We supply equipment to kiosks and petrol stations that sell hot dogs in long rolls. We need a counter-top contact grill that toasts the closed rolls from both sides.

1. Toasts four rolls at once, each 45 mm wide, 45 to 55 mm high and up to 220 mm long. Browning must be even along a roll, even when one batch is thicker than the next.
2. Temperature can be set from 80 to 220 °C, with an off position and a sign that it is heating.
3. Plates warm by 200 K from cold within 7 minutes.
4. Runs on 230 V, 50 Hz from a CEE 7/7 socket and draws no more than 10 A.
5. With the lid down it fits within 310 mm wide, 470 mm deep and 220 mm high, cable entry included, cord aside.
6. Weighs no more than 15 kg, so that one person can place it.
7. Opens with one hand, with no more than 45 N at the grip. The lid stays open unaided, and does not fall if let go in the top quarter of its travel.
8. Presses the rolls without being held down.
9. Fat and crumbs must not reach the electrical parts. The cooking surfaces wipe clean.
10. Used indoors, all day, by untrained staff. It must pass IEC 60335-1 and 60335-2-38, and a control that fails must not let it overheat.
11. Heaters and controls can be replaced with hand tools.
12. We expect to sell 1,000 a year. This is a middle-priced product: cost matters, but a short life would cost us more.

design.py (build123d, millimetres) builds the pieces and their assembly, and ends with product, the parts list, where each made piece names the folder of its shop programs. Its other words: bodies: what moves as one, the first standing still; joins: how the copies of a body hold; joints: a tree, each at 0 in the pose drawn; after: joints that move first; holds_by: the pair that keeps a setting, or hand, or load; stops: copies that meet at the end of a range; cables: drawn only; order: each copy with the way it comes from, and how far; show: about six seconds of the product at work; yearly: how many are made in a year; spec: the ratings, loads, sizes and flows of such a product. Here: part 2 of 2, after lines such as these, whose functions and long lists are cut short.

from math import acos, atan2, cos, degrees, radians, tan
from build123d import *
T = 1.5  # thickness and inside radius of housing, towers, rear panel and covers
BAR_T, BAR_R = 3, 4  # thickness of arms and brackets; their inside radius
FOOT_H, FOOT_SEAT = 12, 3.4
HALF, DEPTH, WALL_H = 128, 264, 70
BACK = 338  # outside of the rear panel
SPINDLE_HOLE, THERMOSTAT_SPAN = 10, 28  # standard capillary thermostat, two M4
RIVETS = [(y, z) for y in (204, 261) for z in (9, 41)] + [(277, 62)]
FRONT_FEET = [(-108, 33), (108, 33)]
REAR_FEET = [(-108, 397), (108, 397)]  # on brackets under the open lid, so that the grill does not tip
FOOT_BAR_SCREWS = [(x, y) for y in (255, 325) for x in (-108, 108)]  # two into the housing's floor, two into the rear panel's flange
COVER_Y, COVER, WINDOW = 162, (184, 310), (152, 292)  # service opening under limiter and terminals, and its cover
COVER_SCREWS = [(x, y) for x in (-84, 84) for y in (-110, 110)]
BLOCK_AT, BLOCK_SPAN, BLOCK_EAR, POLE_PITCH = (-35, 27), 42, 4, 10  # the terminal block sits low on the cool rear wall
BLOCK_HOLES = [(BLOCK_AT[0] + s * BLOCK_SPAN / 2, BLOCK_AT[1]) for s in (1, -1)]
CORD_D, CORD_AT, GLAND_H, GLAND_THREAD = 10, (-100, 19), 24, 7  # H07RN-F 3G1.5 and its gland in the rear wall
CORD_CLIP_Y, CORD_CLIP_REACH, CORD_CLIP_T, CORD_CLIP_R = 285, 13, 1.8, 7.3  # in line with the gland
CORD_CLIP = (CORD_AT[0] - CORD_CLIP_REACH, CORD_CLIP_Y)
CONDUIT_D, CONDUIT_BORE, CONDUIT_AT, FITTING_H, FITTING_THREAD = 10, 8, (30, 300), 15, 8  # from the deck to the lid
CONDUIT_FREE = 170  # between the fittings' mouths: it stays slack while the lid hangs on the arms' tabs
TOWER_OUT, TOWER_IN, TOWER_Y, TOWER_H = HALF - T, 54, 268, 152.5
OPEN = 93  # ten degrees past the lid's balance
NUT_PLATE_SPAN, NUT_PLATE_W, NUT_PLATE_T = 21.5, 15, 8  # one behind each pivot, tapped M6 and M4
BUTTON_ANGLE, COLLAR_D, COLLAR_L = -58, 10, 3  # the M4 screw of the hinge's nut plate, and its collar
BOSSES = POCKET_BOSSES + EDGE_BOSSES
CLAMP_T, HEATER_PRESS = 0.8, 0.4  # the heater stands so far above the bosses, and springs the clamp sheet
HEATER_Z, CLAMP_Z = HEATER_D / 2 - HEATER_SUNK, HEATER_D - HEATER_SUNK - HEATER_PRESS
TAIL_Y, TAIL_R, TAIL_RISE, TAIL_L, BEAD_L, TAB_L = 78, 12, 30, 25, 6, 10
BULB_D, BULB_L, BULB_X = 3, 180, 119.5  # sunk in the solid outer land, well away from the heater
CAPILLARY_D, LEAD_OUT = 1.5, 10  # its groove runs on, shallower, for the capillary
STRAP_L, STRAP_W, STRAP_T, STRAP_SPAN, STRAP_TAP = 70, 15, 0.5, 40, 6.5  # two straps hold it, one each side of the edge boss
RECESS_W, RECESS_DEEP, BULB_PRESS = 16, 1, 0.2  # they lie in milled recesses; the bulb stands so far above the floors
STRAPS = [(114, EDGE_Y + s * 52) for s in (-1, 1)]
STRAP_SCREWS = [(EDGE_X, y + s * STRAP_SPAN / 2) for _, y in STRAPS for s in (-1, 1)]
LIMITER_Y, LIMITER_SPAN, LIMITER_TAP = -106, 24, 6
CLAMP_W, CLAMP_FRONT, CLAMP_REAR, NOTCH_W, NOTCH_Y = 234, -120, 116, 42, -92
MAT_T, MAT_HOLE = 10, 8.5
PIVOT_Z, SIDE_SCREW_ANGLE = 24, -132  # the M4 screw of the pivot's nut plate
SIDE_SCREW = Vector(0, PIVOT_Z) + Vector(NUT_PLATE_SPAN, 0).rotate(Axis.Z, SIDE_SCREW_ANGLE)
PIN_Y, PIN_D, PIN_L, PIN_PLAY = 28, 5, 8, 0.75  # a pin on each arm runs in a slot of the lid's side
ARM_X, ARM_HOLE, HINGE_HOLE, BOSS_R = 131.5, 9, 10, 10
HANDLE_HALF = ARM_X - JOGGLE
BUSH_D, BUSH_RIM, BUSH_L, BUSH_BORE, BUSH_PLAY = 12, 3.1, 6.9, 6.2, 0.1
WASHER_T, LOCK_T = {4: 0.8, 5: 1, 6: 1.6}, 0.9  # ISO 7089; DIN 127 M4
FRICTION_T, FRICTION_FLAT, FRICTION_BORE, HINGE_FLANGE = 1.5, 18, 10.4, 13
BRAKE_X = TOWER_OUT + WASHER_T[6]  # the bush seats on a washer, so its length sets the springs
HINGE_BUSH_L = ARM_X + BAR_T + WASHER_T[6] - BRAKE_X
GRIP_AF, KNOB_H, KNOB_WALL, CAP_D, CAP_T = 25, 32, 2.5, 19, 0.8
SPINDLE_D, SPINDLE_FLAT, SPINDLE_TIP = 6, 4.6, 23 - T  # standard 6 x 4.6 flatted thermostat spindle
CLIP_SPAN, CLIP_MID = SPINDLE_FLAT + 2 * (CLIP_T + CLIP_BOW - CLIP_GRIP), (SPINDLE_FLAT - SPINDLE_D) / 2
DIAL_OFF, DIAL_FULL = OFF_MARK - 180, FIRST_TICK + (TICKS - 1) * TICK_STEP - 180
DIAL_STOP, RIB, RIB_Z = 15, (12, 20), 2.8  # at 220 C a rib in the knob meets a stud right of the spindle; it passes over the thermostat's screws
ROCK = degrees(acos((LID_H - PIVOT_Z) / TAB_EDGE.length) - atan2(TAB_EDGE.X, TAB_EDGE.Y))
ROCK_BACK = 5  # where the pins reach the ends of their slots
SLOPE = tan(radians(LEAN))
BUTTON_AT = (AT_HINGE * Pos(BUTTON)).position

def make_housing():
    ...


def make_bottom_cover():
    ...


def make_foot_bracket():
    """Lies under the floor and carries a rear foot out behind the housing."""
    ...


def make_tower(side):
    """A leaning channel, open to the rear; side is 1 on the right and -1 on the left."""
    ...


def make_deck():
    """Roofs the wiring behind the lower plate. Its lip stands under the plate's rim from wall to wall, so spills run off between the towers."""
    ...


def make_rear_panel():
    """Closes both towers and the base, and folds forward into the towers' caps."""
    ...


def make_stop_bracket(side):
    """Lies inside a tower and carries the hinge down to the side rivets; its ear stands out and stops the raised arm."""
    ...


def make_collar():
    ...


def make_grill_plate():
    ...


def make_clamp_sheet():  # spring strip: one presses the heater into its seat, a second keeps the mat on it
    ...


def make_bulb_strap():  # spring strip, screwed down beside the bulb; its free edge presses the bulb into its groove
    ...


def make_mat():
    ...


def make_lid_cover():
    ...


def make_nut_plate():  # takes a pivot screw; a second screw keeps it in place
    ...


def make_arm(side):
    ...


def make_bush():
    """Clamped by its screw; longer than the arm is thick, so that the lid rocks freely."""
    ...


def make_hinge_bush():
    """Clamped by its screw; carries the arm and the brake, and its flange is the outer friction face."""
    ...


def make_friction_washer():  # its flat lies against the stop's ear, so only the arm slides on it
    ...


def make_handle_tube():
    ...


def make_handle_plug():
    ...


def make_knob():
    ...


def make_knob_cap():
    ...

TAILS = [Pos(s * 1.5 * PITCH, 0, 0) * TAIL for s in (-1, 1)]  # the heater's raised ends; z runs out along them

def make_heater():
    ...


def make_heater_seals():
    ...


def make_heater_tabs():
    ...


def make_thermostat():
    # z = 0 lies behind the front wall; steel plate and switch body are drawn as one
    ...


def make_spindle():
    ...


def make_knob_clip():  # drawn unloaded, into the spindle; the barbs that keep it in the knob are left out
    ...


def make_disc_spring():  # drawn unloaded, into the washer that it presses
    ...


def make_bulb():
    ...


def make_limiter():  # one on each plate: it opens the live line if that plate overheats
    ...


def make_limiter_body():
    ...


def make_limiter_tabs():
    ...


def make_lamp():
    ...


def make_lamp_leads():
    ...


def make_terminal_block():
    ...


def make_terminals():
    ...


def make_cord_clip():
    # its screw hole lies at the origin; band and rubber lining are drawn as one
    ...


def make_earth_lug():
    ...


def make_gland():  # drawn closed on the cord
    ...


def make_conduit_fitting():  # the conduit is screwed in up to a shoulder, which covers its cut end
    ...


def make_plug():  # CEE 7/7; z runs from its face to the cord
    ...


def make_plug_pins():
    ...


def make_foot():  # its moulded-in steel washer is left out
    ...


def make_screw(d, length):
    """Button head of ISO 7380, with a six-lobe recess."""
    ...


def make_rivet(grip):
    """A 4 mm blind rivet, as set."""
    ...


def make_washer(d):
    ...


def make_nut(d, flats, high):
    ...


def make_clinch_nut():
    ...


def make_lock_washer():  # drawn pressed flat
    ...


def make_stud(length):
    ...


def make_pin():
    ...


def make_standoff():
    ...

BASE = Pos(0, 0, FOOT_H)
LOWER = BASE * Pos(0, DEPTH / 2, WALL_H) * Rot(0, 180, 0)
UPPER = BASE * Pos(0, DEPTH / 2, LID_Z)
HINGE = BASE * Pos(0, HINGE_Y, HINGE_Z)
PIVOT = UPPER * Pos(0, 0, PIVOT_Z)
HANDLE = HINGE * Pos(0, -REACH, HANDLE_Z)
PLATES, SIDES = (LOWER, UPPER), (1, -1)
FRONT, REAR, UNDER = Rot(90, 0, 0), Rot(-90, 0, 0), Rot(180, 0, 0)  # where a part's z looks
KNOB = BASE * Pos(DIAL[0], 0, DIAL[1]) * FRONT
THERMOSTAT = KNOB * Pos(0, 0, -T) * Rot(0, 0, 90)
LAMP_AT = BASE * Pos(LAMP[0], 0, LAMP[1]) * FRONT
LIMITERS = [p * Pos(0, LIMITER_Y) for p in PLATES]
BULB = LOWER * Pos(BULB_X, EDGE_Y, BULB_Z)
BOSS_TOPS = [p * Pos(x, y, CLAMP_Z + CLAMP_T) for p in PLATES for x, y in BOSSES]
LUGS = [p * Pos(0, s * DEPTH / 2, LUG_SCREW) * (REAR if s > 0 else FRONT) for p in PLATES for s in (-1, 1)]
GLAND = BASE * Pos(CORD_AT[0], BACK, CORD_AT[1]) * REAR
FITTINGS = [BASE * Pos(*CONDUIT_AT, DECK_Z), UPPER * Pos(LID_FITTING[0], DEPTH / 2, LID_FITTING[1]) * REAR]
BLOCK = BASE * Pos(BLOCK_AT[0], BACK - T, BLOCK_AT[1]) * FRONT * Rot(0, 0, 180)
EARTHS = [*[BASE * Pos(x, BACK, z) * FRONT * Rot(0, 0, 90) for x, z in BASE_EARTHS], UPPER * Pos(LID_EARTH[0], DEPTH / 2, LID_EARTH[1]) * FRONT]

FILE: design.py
CLIP_STUD, BLOCK_STUDS = BASE * Pos(*CORD_CLIP, T), [BASE * Pos(x, BACK, z) * FRONT for x, z in BLOCK_HOLES]
STUD_SEATS = [*[p * Pos(0, 0, T + 1.6) for p in EARTHS], CLIP_STUD * Pos(0, 0, T + CORD_CLIP_T), *[p * Pos(0, 0, T + BLOCK_EAR) for p in BLOCK_STUDS]]

FEET = [BASE * Pos(*p) for p in FRONT_FEET + REAR_FEET]
COVER_HOLES = [BASE * Pos(x, COVER_Y + y) for x, y in COVER_SCREWS]
FOOT_BAR_HOLES = [BASE * Pos(*p) for p in FOOT_BAR_SCREWS]
PLUG = Pos(-10, BACK + 130, 19.75) * Rot(0, -90, 0)


def outward(place, x):
    """On the right side and on the left, x from the middle, with z looking out."""
    return [place * Pos(s * x, 0, 0) * Rot(0, s * 90, 0) for s in SIDES]


def upright(pivot, angle, x, t):
    """A flat piece of thickness t on each side, its outer face x from the middle, turned by angle about the pivot."""
    return [pivot * Rot(angle, 0, 0) * Plane.YZ.location * Pos(0, 0, z) for z in (x - t, -x)]


HINGE_BUSHES, BUSHES = outward(HINGE, BRAKE_X + HINGE_BUSH_L), outward(PIVOT, HALF)
DISCS = [p * turn for p in outward(HINGE, (BRAKE_X + ARM_X - FRICTION_T) / 2) for turn in (UNDER, Rot())]  # rim to rim
ARM_WASHERS = [p * Pos(0, 0, BUSH_L) for p in BUSHES] + outward(HINGE, TOWER_OUT)
ARM_SCREWS = [p * Pos(0, 0, WASHER_T[6]) for p in ARM_WASHERS[:2]] + outward(HANDLE, HANDLE_HALF + BAR_T)
BUTTONS = outward(BASE * Pos(0, BUTTON_AT.X, BUTTON_AT.Y), TOWER_OUT)
NUT_PLATES = upright(HINGE, BUTTON_ANGLE + 90 - OPEN, TOWER_OUT - T - BAR_T, NUT_PLATE_T) + upright(PIVOT, SIDE_SCREW_ANGLE, HALF - T, NUT_PLATE_T)

if __name__ == "__main__":
    plate, heater, seals, tabs, clamp, mat = make_grill_plate(), make_heater(), make_heater_seals(), make_heater_tabs(), make_clamp_sheet(), make_mat()
    m4, rivet, clinch, washer = make_screw(4, 6), make_rivet(2 * T + BAR_T), make_clinch_nut(), make_washer(6)
    assembly = Compound(children=[
        BASE * make_housing(),  # Housing-1
        BASE * Pos(0, COVER_Y, -T) * make_bottom_cover(),  # Bottom cover-1
        BASE * make_rear_panel(),  # Rear panel-1
        BASE * make_deck(),  # Deck-1
        BASE * make_tower(1),  # Right tower-1
        BASE * make_tower(-1),  # Left tower-1
        BASE * make_stop_bracket(1),  # Right stop bracket-1
        BASE * make_stop_bracket(-1),  # Left stop bracket-1
        *[p * make_nut_plate() for p in NUT_PLATES],  # Nut plate
        *[p * make_collar() for p in BUTTONS],  # Collar
        *[p * Pos(0, 0, COLLAR_L) * make_screw(4, 12) for p in BUTTONS],  # Collar screw
        *[p * rivet for y, z in RIVETS for p in outward(BASE * Pos(0, y, z), HALF)],  # Side rivet
        *[p * plate for p in PLATES],  # Grill plate
        *[p * heater for p in PLATES],  # Heater
        *[p * seals for p in PLATES],  # Heater seals
        *[p * tabs for p in PLATES],  # Heater tabs
        *[p * Pos(0, 0, z) * clamp for p in PLATES for z in (CLAMP_Z, CLAMP_Z + CLAMP_T + MAT_T)],  # Clamp sheet
        *[p * Pos(0, 0, CLAMP_Z + CLAMP_T) * mat for p in PLATES],  # Insulation mat
        *[p * make_standoff() for p in BOSS_TOPS],  # Standoff
        *[p * Pos(0, 0, MAT_T + CLAMP_T) * m4 for p in BOSS_TOPS],  # Mat screw
        *[p * make_washer(5) for p in LUGS],  # Plate washer
        *[p * Pos(0, 0, WASHER_T[5]) * make_screw(5, 12) for p in LUGS],  # Plate screw
        UPPER * make_lid_cover(),  # Lid cover-1
        *[p * m4 for p in outward(UPPER * Pos(0, SIDE_SCREW.X, SIDE_SCREW.Y), HALF)],  # Side screw
        HINGE * Pos(ARM_X, 0, 0) * make_arm(1),  # Right arm-1
        HINGE * Pos(-ARM_X, 0, 0) * make_arm(-1),  # Left arm-1
        *[p * UNDER * make_pin() for p in outward(PIVOT * Pos(0, PIN_Y), ARM_X)],  # Stop pin

        HANDLE * make_handle_tube(),  # Handle tube-1
        *[p * UNDER * make_handle_plug() for p in outward(HANDLE, HANDLE_HALF)],  # Handle plug
        *[p * make_bush() for p in BUSHES],  # Bush
        *[p * UNDER * make_hinge_bush() for p in HINGE_BUSHES],  # Hinge bush
        *[p * make_friction_washer() for p in upright(HINGE, 90 - OPEN, ARM_X, FRICTION_T)],  # Friction washer
        *[p * make_disc_spring() for p in DISCS],  # Disc spring
        *[p * washer for p in ARM_WASHERS],  # Arm washer
        *[p * make_screw(6, 25) for p in HINGE_BUSHES],  # Hinge screw
        *[p * make_screw(6, 16) for p in ARM_SCREWS],  # Arm screw
        KNOB * make_knob(),  # Knob-1
        KNOB * Pos(0, 0, KNOB_H - CAP_T) * make_knob_cap(),  # Knob cap-1
        KNOB * Pos(0, CLIP_MID, SPINDLE_TIP) * make_knob_clip(),  # Knob clip-1
        KNOB * Pos(0, 0, -T) * make_spindle(),  # Thermostat spindle-1
        THERMOSTAT * make_thermostat(),  # Thermostat-1
        *[THERMOSTAT * Pos(s * THERMOSTAT_SPAN / 2, 0, T) * m4 for s in SIDES],  # Thermostat screw
        BULB * make_bulb(),  # Sensor bulb-1
        *[LOWER * Pos(*p, -RECESS_DEEP) * make_bulb_strap() for p in STRAPS],  # Bulb strap
        *[LOWER * Pos(*p, STRAP_T - RECESS_DEEP) * m4 for p in STRAP_SCREWS],  # Strap screw
        *[p * make_limiter() for p in LIMITERS],  # Limiter cap
        *[p * make_limiter_body() for p in LIMITERS],  # Limiter body
        *[p * make_limiter_tabs() for p in LIMITERS],  # Limiter tabs
        *[p * Pos(s * LIMITER_SPAN / 2, 0, 0.8) * make_screw(3, 6) for p in LIMITERS for s in SIDES],  # Limiter screw
        KNOB * Pos(DIAL_STOP, 0, -T) * make_stud(8),  # Dial stud-1
        LAMP_AT * make_lamp(),  # Lamp-1
        LAMP_AT * make_lamp_leads(),  # Lamp leads-1
        LAMP_AT * Pos(0, 0, -T) * UNDER * make_nut(10, 13, 2),  # Lamp nut-1
        BLOCK * make_terminal_block(),  # Terminal block-1
        BLOCK * make_terminals(),  # Terminals-1
        *[p * make_stud(10) for p in EARTHS],  # Earth stud
        CLIP_STUD * make_stud(10),  # Clip stud-1
        *[p * make_stud(12) for p in BLOCK_STUDS],  # Block stud
        *[p * Pos(0, 0, T) * make_earth_lug() for p in EARTHS],  # Earth lug
        CLIP_STUD * Pos(0, 0, T) * make_cord_clip(),  # Cord clip-1
        *[p * make_washer(4) for p in STUD_SEATS],  # Stud washer
        *[p * Pos(0, 0, WASHER_T[4]) * make_lock_washer() for p in STUD_SEATS],  # Lock washer
        *[p * Pos(0, 0, WASHER_T[4] + LOCK_T) * make_nut(4, 7, 3.2) for p in STUD_SEATS],  # Stud nut
        GLAND * make_gland(),  # Gland-1
        GLAND * Pos(0, 0, -T) * UNDER * make_nut(20, 24, 3),  # Gland nut-1
        *[p * make_conduit_fitting() for p in FITTINGS],  # Conduit fitting
        *[p * Pos(0, 0, -T) * UNDER * make_nut(16, 19, 2.8) for p in FITTINGS],  # Fitting nut
        PLUG * make_plug(),  # Plug-1
        PLUG * make_plug_pins(),  # Plug pins-1
        *[p * Pos(0, 0, T) * clinch for p in COVER_HOLES + FEET[:2] + FOOT_BAR_HOLES[:2] + [p * Pos(0, 0, T) for p in FOOT_BAR_HOLES[2:]]],  # Clinch nut
        *[p * Pos(0, 0, -T) * UNDER * make_screw(5, 6) for p in COVER_HOLES],  # Cover screw
        *[BASE * Pos(x, 0, 0) * make_foot_bracket() for x, _ in REAR_FEET],  # Foot bracket
        *[p * Pos(0, 0, -BAR_T) * UNDER * make_screw(5, 8) for p in FOOT_BAR_HOLES],  # Bracket screw
        *[p * make_foot() for p in FEET],  # Foot
        *[p * Pos(0, 0, -FOOT_SEAT) * UNDER * make_screw(5, 10) for p in FEET],  # Foot screw
    ])


# ---------------------------------------------------------------- product

def copies(name, *numbers):
    return [f"{name}-{n}" for n in numbers]


def put(way, *names, travel=40):
    return {"put": list(names), "from": way, "travel": travel}


def point(place, *local):
    return list((place * Pos(*local)).position)


def end(body, place, local, way):
    """A point of a cable and its heading there, both given in a part's own coordinates."""
    return [body, point(place, *local), list((Rot(*place.orientation) * Pos(*way)).position)]


def wire(colour, *through, d=2.8):
    return {"d": d, "finish": colour, "through": list(through)}


def thread(male, d, pitch, z0, z1, x=0):
    return {"male": male, "d": d, "pitch": pitch, "from": [x, 0, z0], "to": [x, 0, z1]}


def made(folder, material="stainless steel 304", finish="brushed stainless steel", **more):
    return {"folder": folder, "material": material, "finish": finish, **more}


def bought(name, material="stainless steel 304", finish="stainless steel", **more):
    return {"bought": name, "material": material, "finish": finish, **more}


def pole(n, face, heading):
    """Terminal n (-1 live in, 0 neutral, 1 switched live), at the mouth on the cord's side (1) or the heaters' (-1)."""
    return end("frame", BLOCK, (n * POLE_PITCH, face * 7.5, 8), (0, heading, 0))


def via(x, y, z, way):
    return ["frame", point(BASE, x, y, z), way]


def in_lid(x, y, way):
    """A point of a lead that runs over the upper mat."""
    return end("lid", UPPER, (x, y, 23), way)


def heater_tab(body, place, n):
    """A flag terminal: the lead comes to the tab from the side."""
    return end(body, place * TAILS[n], (0, 0, TAIL_L + BEAD_L + TAB_L / 2), (MX, X)[n])


X, Y, Z, MX, MY, MZ = [1, 0, 0], [0, 1, 0], [0, 0, 1], [-1, 0, 0], [0, -1, 0], [0, 0, -1]
HEATER = "tubular heating element 230 V 1000 W, 8 mm, bent to an M, for clamping to a plate"
STAT = "capillary thermostat 50-250 C, 16 A, bulb 3 x 180, tube 1000, with off position, body to 120 C"
CUT_OUT = "ceramic bimetal cut-out, 300 C, opens when hot, manual reset, 16 A"
NEON = "all-plastic indicator lamp 10 mm, neon with resistor, 230 V AC, amber, to 120 C"
STRIP = "ceramic terminal block, 3 poles, 6 mm2, 450 V, 41 A"
HOSE = f"close-wound stainless spring conduit 10 x 8, {CONDUIT_FREE + 2 * FITTING_H} long, glass-sleeve lined, with two brass end fittings M16 x 1.5"
MAINS = "European mains plug CEE 7/7, 16 A, 2 m cord 3 x 1.5 mm2, H07RN-F"
LIVE, NEUTRAL, EARTH = "brown glass fibre", "blue glass fibre", "green-yellow glass fibre"
CORD_IN, CORD_END = [via(CORD_AT[0], CORD_CLIP_Y + y, 2 * T + CORD_CLIP_R, MY) for y in (6, -10)]
CONDUIT = [end("frame", FITTINGS[0], (0, 0, FITTING_H), Z), via(CONDUIT_AT[0], BACK - 4, 100, [0, 0.8, 0.6]), end("lid", FITTINGS[1], (0, 0, FITTING_H), MZ)]
TO_LID = [end("frame", FITTINGS[0], (0, 0, -FITTING_THREAD), Z), *CONDUIT, end("lid", FITTINGS[1], (0, 0, -FITTING_THREAD), MZ)]
LUG_END = (14, 0, T + 2.1)


def heating_unit(n):
    """Steps that fit heater, limiter, clamp sheets and mat to the lower (1) or the upper (2) plate."""
    way, each = (MZ, Z)[n - 1], range(len(BOSSES) * (n - 1) + 1, len(BOSSES) * n + 1)
    bulb = [put(way, "Sensor bulb-1"), put(way, *copies("Bulb strap", 1, 2)), put(way, *copies("Strap screw", 1, 2, 3, 4))]
    return [{"put": [f"Grill plate-{n}"]}, put(way, f"Heater-{n}", f"Heater seals-{n}", f"Heater tabs-{n}"), *(bulb if n == 1 else []),
            put(way, f"Limiter cap-{n}", f"Limiter body-{n}", f"Limiter tabs-{n}"), put(way, *copies("Limiter screw", 2 * n - 1, 2 * n)),
            put(way, f"Clamp sheet-{2 * n - 1}"), put(way, *copies("Standoff", *each)), put(way, f"Insulation mat-{n}"),
            put(way, f"Clamp sheet-{2 * n}"), put(way, *copies("Mat screw", *each))]


def tower_unit(name, n, out, inward):
    return {"group": f"{name} tower", "steps": [{"put": [f"{name} tower-1"]}, put(inward, f"{name} stop bracket-1", travel=20), put(inward, f"Nut plate-{n}", travel=20),
                                                put(out, f"Collar-{n}"), put(out, f"Collar screw-{n}")]}

def from_front(rise, *names):
    """Into the rear frame from the front, then down (rise > 0) or up on to its seat."""
    return {"put": list(names), "path": [[0, 0, rise], [0, -160, 0]]}


def arm_steps(name, n, out, inward):
    return [*[put(out, c) for c in (f"Arm washer-{n + 2}", *copies("Disc spring", 2 * n - 1, 2 * n), f"Friction washer-{n}", f"Bush-{n}")],
            {"group": f"{name} arm", "steps": [{"put": [f"{name} arm-1"]}, put(inward, f"Stop pin-{n}")]}, put(out, f"@{name} arm"),
            put(out, f"Hinge bush-{n}", f"Arm washer-{n}"), put(out, f"Hinge screw-{n}", f"Arm screw-{n}")]


product = {
    "name": "Four-channel contact toaster for hot dog rolls",
    "yearly": 1000,
    "pieces": {
        "Housing": made("housing"),
        "Bottom cover": made("bottom_cover"),
        "Foot bracket": made("foot_bracket", finish="stainless steel"),
        "Rear panel": made("rear_panel"),
        "Deck": made("deck"),
        "Right tower": made("right_tower"),
        "Left tower": made("left_tower"),
        "Right stop bracket": made("right_stop_bracket", finish="stainless steel"),
        "Left stop bracket": made("left_stop_bracket", finish="stainless steel"),
        "Collar": made("collar", "stainless steel 303", "stainless steel"),
        "Grill plate": made("grill_plate", "aluminium A356", "black ptfe"),
        "Clamp sheet": made("clamp_sheet", "stainless spring steel 301", "stainless steel", flexible=True),  # drawn flat, into the heater that bows it
        "Bulb strap": made("bulb_strap", "stainless spring steel 301", "stainless steel", flexible=True),  # likewise into the bulb
        "Lid cover": made("lid_cover"),
        "Nut plate": made("nut_plate", finish="stainless steel"),
        "Right arm": made("right_arm"),
        "Left arm": made("left_arm"),
        "Handle tube": made("handle_tube", finish="polished stainless steel"),
        "Handle plug": made("handle_plug", "stainless steel 303", "stainless steel"),
        "Bush": made("bush", "phosphor bronze", "bronze"),
        "Hinge bush": made("hinge_bush", "phosphor bronze", "bronze"),
        "Friction washer": made("friction_washer", "phosphor bronze", "bronze"),
        "Knob": made("knob", "bakelite", "black plastic"),
        "Knob cap": made("knob_cap", "aluminium 5052-H32", "aluminium"),
        "Heater": bought(HEATER, "stainless steel 321", grams=220),
        "Heater seals": bought(HEATER, "ceramic", "white ceramic", grams=2),
        "Heater tabs": bought(HEATER, "steel, nickel-plated", "nickel", grams=1.2),
        "Insulation mat": bought("glass-fibre insulating blanket, 10 thick, to 550 C, bought cut to size", "glass fibre", "white fabric", grams=68),
        "Thermostat": bought(STAT, "phenolic plastic", "white plastic", grams=65, threads=[thread(False, 4, 0.7, 0, -1.5, s * THERMOSTAT_SPAN / 2) for s in SIDES]),
        "Thermostat spindle": bought(STAT, "zinc steel", "zinc steel", grams=6),
        "Knob clip": bought("knob spring clip, barbed U of strip 3 x 0.5, for a 6 x 4.6 flatted spindle", "spring steel", "blackened steel", grams=0.33, flexible=True),
        "Disc spring": bought("disc spring DIN 2093 B, 20 x 10.2 x 0.8, 748 N, stainless", "stainless spring steel 301", grams=1.5, flexible=True),
        "Sensor bulb": bought(STAT, "copper", "copper", grams=8),
        "Limiter cap": bought(CUT_OUT, grams=2),
        "Limiter body": bought(CUT_OUT, "steatite ceramic", "white ceramic", grams=4),
        "Limiter tabs": bought(CUT_OUT, "steel, nickel-plated", "nickel", grams=0.8),
        "Lamp": bought(NEON, "pc", "#c8780f plastic", grams=4, threads=[thread(True, 10, 0.75, 0, -28)]),
        "Lamp leads": bought(NEON, "copper in silicone", "white silicone", grams=0.5),
        "Lamp nut": bought(NEON, "brass, nickel-plated", "nickel", grams=1.2, threads=[thread(False, 10, 0.75, 0, 2)]),
        "Terminal block": bought(STRIP, "steatite ceramic", "white ceramic", grams=24),
        "Terminals": bought(STRIP, "brass", "brass", grams=9),
        "Earth lug": bought("bare ring terminal 2.5 mm2, M4", "copper, tinned", "tin", grams=1.2),
        "Cord clip": bought("rubber-lined steel cord clamp for 10 mm, 12 wide, screw hole 5.3", "zinc steel", "zinc steel", grams=6.5),
        "Lock washer": bought("spring lock washer M4, DIN 127 B, 4.1 x 7.6 x 0.9", grams=0.2),
        "Stop pin": bought("weld pin 5 x 8, ISO 13918 UT, stainless", grams=1.3),
        "Gland": bought("brass cable gland M20 x 1.5, cable 7 to 13 mm, IP68", "brass", "nickel", grams=47, threads=[thread(True, 20, 1.5, 0, -GLAND_THREAD)]),
        "Gland nut": bought("hex lock nut M20x1.5, 24 across flats, 3 high", "brass", "nickel", grams=3.6, threads=[thread(False, 20, 1.5, 0, 3)]),
        "Conduit fitting": bought(HOSE, "brass", "nickel", grams=28, threads=[thread(True, 16, 1.5, 0, -FITTING_THREAD)]),
        "Fitting nut": bought("hex lock nut M16x1.5, 19 across flats, 2.8 high", "brass", "nickel", grams=2, threads=[thread(False, 16, 1.5, 0, 2.8)]),
        "Plug": bought(MAINS, "pvc", "black plastic", grams=257),
        "Plug pins": bought(MAINS, "brass, nickel plated", "nickel", grams=7),
        "Foot": bought("rubber foot 25 x 12, screw hole M5, 14 kg", "rubber", "black rubber", grams=6),
        "Standoff": bought("male-female hexagon standoff M4 x 10 + 8, 7 across flats, stainless", grams=3.5, threads=[thread(True, 4, 0.7, 0, -8), thread(False, 4, 0.7, MAT_T, MAT_T - 8)]),
        "Side rivet": bought("stainless blind rivet 4 x 10, dome, grip 4.5 to 6.5", set=True, grams=1.5),
        # clinch nuts and studs are the age-hardened kind made for 304 sheet (PEM SP and FHP); the sheet is annealed, 88 HRB at most
        **{name: bought(size, "hardened stainless steel A286") for name, size in {
            "Clinch nut": "CLINCH M5", "Earth stud": "STUD M4x10", "Clip stud": "STUD M4x10", "Block stud": "STUD M4x12", "Dial stud": "STUD M4x8"}.items()},
        # the screws have six-lobe recesses
        **{name: bought(size) for name, size in {
            "Hinge screw": "ISO7380 M6x25", "Arm screw": "ISO7380 M6x16", "Plate screw": "ISO7380 M5x12", "Foot screw": "ISO7380 M5x10", "Cover screw": "ISO7380 M5x6", "Bracket screw": "ISO7380 M5x8",
            "Collar screw": "ISO7380 M4x12", "Side screw": "ISO7380 M4x6", "Mat screw": "ISO7380 M4x6", "Strap screw": "ISO7380 M4x6", "Thermostat screw": "ISO7380 M4x6",
            "Limiter screw": "ISO7380 M3x6", "Arm washer": "ISO7089 M6", "Plate washer": "ISO7089 M5", "Stud washer": "ISO7089 M4", "Stud nut": "ISO4032 M4"}.items()},
    },
    "bodies": {
        "frame": ["Housing-1"],
        "arms": ["Right arm-1", "Left arm-1", "Handle tube-1", *copies("Stop pin", 1, 2), *copies("Handle plug", 1, 2), *copies("Arm screw", 3, 4)],
        "lid": ["Lid cover-1", *copies("Standoff", *range(8, 15)), *copies("Mat screw", *range(8, 15)),
                *[f"{name}-2" for name in ("Grill plate", "Heater", "Heater seals", "Heater tabs", "Insulation mat", "Limiter cap", "Limiter body", "Limiter tabs",
                                           "Conduit fitting", "Fitting nut")],
                *[f"{name}-3" for name in ("Earth stud", "Earth lug", "Stud washer", "Lock washer", "Stud nut")],
                *[c for name in ("Side screw", "Arm screw", "Arm washer", "Bush") for c in copies(name, 1, 2)],
                *[c for name in ("Clamp sheet", "Plate washer", "Plate screw", "Limiter screw", "Nut plate") for c in copies(name, 3, 4)]],
        "knob": ["Knob-1", "Knob cap-1", "Knob clip-1", "Thermostat spindle-1"],
    },
    "joins": [
        # TIG: the towers to the deck in tight seams, from behind; then the rear panel, along the outside corners
        *[[tower, other, "weld"] for other in ("Deck-1", "Rear panel-1") for tower in ("Right tower-1", "Left tower-1")], ["Deck-1", "Rear panel-1", "weld"],
        ["Stop pin-1", "Right arm-1", "weld"], ["Stop pin-2", "Left arm-1", "weld"],  # by capacitor discharge, which leaves no mark outside
        *[[c, "Housing-1", "press"] for c in copies("Clinch nut", *range(1, 9)) + ["Dial stud-1"]], ["Earth stud-3", "Lid cover-1", "press"],
        *[[c, "Rear panel-1", "press"] for c in copies("Clinch nut", 9, 10) + copies("Earth stud", 1, 2) + copies("Block stud", 1, 2) + ["Clip stud-1"]],
        *[[c, "Handle tube-1", "press"] for c in copies("Handle plug", 1, 2)],
        # thread locker for 200 C on the six M6 screws
        *[[c, d, "glue"] for c, d in zip(copies("Hinge screw", 1, 2) + copies("Arm screw", 1, 2, 3, 4), copies("Nut plate", 1, 2, 3, 4) + copies("Handle plug", 1, 2))],
        # the heaters are sold with their beads cemented and their pins swaged in
        *[[f"Heater seals-{n}", f"{part}-{n}", "crimp"] for n in (1, 2) for part in ("Heater", "Heater tabs")],
        ["Knob clip-1", "Knob-1", "clamp"], ["Knob clip-1", "Thermostat spindle-1", "clamp"], ["Knob cap-1", "Knob-1", "glue"],
    ],
    "joints": [
        # the brakes, about 4 N m together, hold the lid from 60 degrees up; lower down its weight closes it and presses the rolls
        {"name": "lift", "type": "hinge", "on": "frame", "moves": "arms", "at": point(HINGE), "axis": MX, "range": [0, OPEN],
         "holds_by": ["Friction washer-1", "Right arm-1"]},
        {"name": "rock", "type": "hinge", "on": "arms", "moves": "lid", "at": point(PIVOT), "axis": X, "range": [-ROCK_BACK, ROCK], "after": {"lift": ROCK}},
        {"name": "dial", "type": "hinge", "on": "frame", "moves": "knob", "at": point(KNOB), "axis": Y, "range": [DIAL_OFF, DIAL_FULL],
         "holds_by": ["Thermostat spindle-1", "Thermostat-1"]},
    ],
    "stops": [
        {"joint": "lift", "at": 0, "between": ["Grill plate-2", "Grill plate-1"]},
        {"joint": "dial", "at": DIAL_FULL, "between": ["Knob-1", "Dial stud-1"]},
        *[{"joint": "lift", "at": OPEN, "between": [f"{side} arm-1", f"{side} stop bracket-1"]} for side in ("Right", "Left")],
        *[{"joint": "rock", "at": -ROCK_BACK, "between": ["Lid cover-1", pin]} for pin in copies("Stop pin", 1, 2)],
        *[{"joint": "rock", "at": ROCK, "between": ["Lid cover-1", f"{side} arm-1"]} for side in ("Right", "Left")],
    ],

    # Leads are nickel in glass braid, to 350 C, 1.5 mm2 (the lamp's 0.5), tied in bundles; their push-on receptacles are left out
    "cables": [
        wire("black rubber", end("frame", PLUG, (0, 0, 62), Z), end("frame", GLAND, (0, 0, GLAND_H), MZ), end("frame", GLAND, (0, 0, -GLAND_THREAD), MZ),
             CORD_IN, CORD_END, d=CORD_D),
        wire("brown rubber", CORD_END, via(-80, 262, 12, X), via(-25, 312, 9, Y), pole(-1, 1, -1)),
        wire("blue rubber", CORD_END, via(-80, 265, 12, X), via(-35, 312, 9, Y), pole(0, 1, -1)),
        wire("green-yellow rubber", CORD_END, via(-80, 259, 12, X), via(10, 316, 36, Y), end("frame", EARTHS[0], LUG_END, MX)),
        wire(LIVE, pole(-1, -1, -1), via(-20, 290, 32, MY), via(95, 60, 20, MY), end("frame", THERMOSTAT, (-10, -28, -21), Y)),
        wire(LIVE, end("frame", THERMOSTAT, (10, -28, -21), MY), via(70, 48, 32, MX), end("frame", LIMITERS[0], (-6, 0, 23), MZ)),
        wire(LIVE, end("frame", LIMITERS[0], (6, 0, 23), Z), via(-10, 70, 28, Y), via(-45, 300, 16, Y), pole(1, 1, -1)),
        wire(LIVE, pole(1, 1, 1), via(-49, 300, 16, MY), end("frame", LAMP_AT, (-2, 0, -45), Z), d=1.4),
        wire(NEUTRAL, pole(0, -1, -1), via(-32, 290, 32, MY), end("frame", LAMP_AT, (2, 0, -45), Z), d=1.4),
        wire(LIVE, pole(1, -1, -1), via(-42, 300, 40, MY), via(30, 252, 42, X), heater_tab("frame", LOWER, 0)),
        wire(NEUTRAL, pole(0, -1, -1), via(-36, 295, 36, MY), via(-60, 252, 44, MX), heater_tab("frame", LOWER, 1)),
        wire(LIVE, pole(1, -1, -1), via(12, 300, 30, X), *TO_LID, in_lid(20, 60, MY), end("lid", LIMITERS[1], (6, 0, 20), MY)),
        wire(LIVE, end("lid", LIMITERS[1], (-6, 0, 20), Y), in_lid(-30, 70, Y), heater_tab("lid", UPPER, 0)),
        wire(NEUTRAL, pole(0, -1, -1), via(12, 303, 30, X), *TO_LID, in_lid(50, 106, X), heater_tab("lid", UPPER, 1)),
        wire(EARTH, end("frame", EARTHS[1], LUG_END, X), via(38, 312, 30, MY), *TO_LID, in_lid(10, 108, MX), end("lid", EARTHS[2], LUG_END, MX)),
        wire("stainless steel", *CONDUIT, d=CONDUIT_D),  # the spring conduit, looped between the towers
        # capillary, no wire; the rest of its 1000 mm is coiled behind the front wall
        wire("copper", end("frame", THERMOSTAT, (10, 18, -24), Y), via(0, 9, 40, MX), via(-80, 9, 50, MX),
             end("frame", LOWER, (BULB_X, CLAMP_FRONT - 3, CLAMP_Z), MZ), end("frame", BULB, (0, -BULB_L / 2, 0), Y), d=CAPILLARY_D),
    ],
    # The bulb hangs on its thermostat throughout; leads, conduit and cord are laid before the covers go on
    "order": [
        {"put": ["Housing-1"]}, put(Z, *copies("Clinch nut", *range(1, 9))), put(Y, "Dial stud-1"),
        tower_unit("Right", 1, X, MX), tower_unit("Left", 2, MX, X),
        {"group": "towers", "steps": [{"put": ["Deck-1"]}, put(X, "@Right tower", travel=80), put(MX, "@Left tower", travel=80)]},
        {"group": "rear frame", "steps": [
            {"put": ["Rear panel-1"]}, put(Z, *copies("Clinch nut", 9, 10)), put(MZ, "Clip stud-1"), put(Y, *copies("Earth stud", 1, 2), *copies("Block stud", 1, 2)),
            put([0, -1, -SLOPE], "@towers", travel=80),
            put(Y, "Gland-1"), put(MY, "Gland nut-1", travel=160), put(Z, "Conduit fitting-1"), from_front(-20, "Fitting nut-1"),
            put(MY, "Terminal block-1", "Terminals-1", travel=160), put(MY, *copies("Earth lug", 1, 2), travel=160), from_front(15, "Cord clip-1"),
            *[step for name in ("Stud washer", "Lock washer", "Stud nut") for step in (put(MY, *copies(name, 1, 2, 5, 6), travel=160), from_front(15, f"{name}-4"))]]},
        put(Z, "@rear frame", travel=80),
        put(X, *copies("Side rivet", *range(1, 11, 2))), put(MX, *copies("Side rivet", *range(2, 11, 2))),
        put(Y, "Thermostat-1", "Thermostat spindle-1"), put(MY, *copies("Thermostat screw", 1, 2)),
        put(MY, "Lamp-1", "Lamp leads-1", travel=50), put(Y, "Lamp nut-1", travel=50),
        {"group": "lower plate", "steps": heating_unit(1)}, put(Z, "@lower plate"), put(MY, "Plate washer-1"), put(MY, "Plate screw-1"),
        put(Y, "Plate washer-2", travel=90), put(Y, "Plate screw-2", travel=90),
        {"group": "cover", "steps": [{"put": ["Lid cover-1"]}, put(Y, "Earth stud-3"), put(MZ, *copies("Nut plate", 3, 4)), put(X, "Side screw-1"), put(MX, "Side screw-2"),
                                     put(Y, "Conduit fitting-2"), put(MY, "Fitting nut-2"), *[put(MY, f"{name}-3") for name in ("Earth lug", "Stud washer", "Lock washer", "Stud nut")]]},
        {"group": "lid", "steps": [*heating_unit(2), put(Z, "@cover"), put(MY, "Plate washer-3"), put(MY, "Plate screw-3"), put(Y, "Plate washer-4"), put(Y, "Plate screw-4")]},
        put(Z, "@lid", travel=80), *arm_steps("Right", 1, X, MX), *arm_steps("Left", 2, MX, X),
        {"group": "handle", "steps": [{"put": ["Handle tube-1"]}, put(X, "Handle plug-1"), put(MX, "Handle plug-2")]}, put(MY, "@handle"),
        put(X, "Arm screw-3"), put(MX, "Arm screw-4"),
        put(MZ, "Bottom cover-1"), put(MZ, *copies("Cover screw", 1, 2, 3, 4)), put(MZ, *copies("Foot bracket", 1, 2)), put(MZ, *copies("Bracket screw", 1, 2, 3, 4)), put(MZ, *copies("Foot", 1, 2, 3, 4)), put(MZ, *copies("Foot screw", 1, 2, 3, 4)),
        {"group": "knob", "steps": [{"put": ["Knob-1"]}, put(Y, "Knob clip-1"), put(MY, "Knob cap-1")]}, put(MY, "@knob"), put(Y, "Plug-1", "Plug pins-1"),
    ],
    "show": [
        {"move": {"dial": DIAL_FULL}, "seconds": 0.7}, {"light": True, "seconds": 0.5},
        {"move": {"lift": ROCK, "rock": ROCK}, "seconds": 0.5}, {"move": {"lift": OPEN}, "seconds": 1.5},
        {"move": {"lift": ROCK}, "seconds": 1.5}, {"move": {"lift": 0, "rock": 0}, "seconds": 0.5},
        {"move": {"dial": DIAL_OFF}, "seconds": 1}, {"light": False, "seconds": 0.3},
    ],
    "spec": {"volts": 230, "watts": 2000, "ip": 20, "size": [280, None, None], "grams": 13000, "hot": {"Heater-1": 300, "Heater-2": 300, "Grill plate-1": 250, "Grill plate-2": 250}},
}
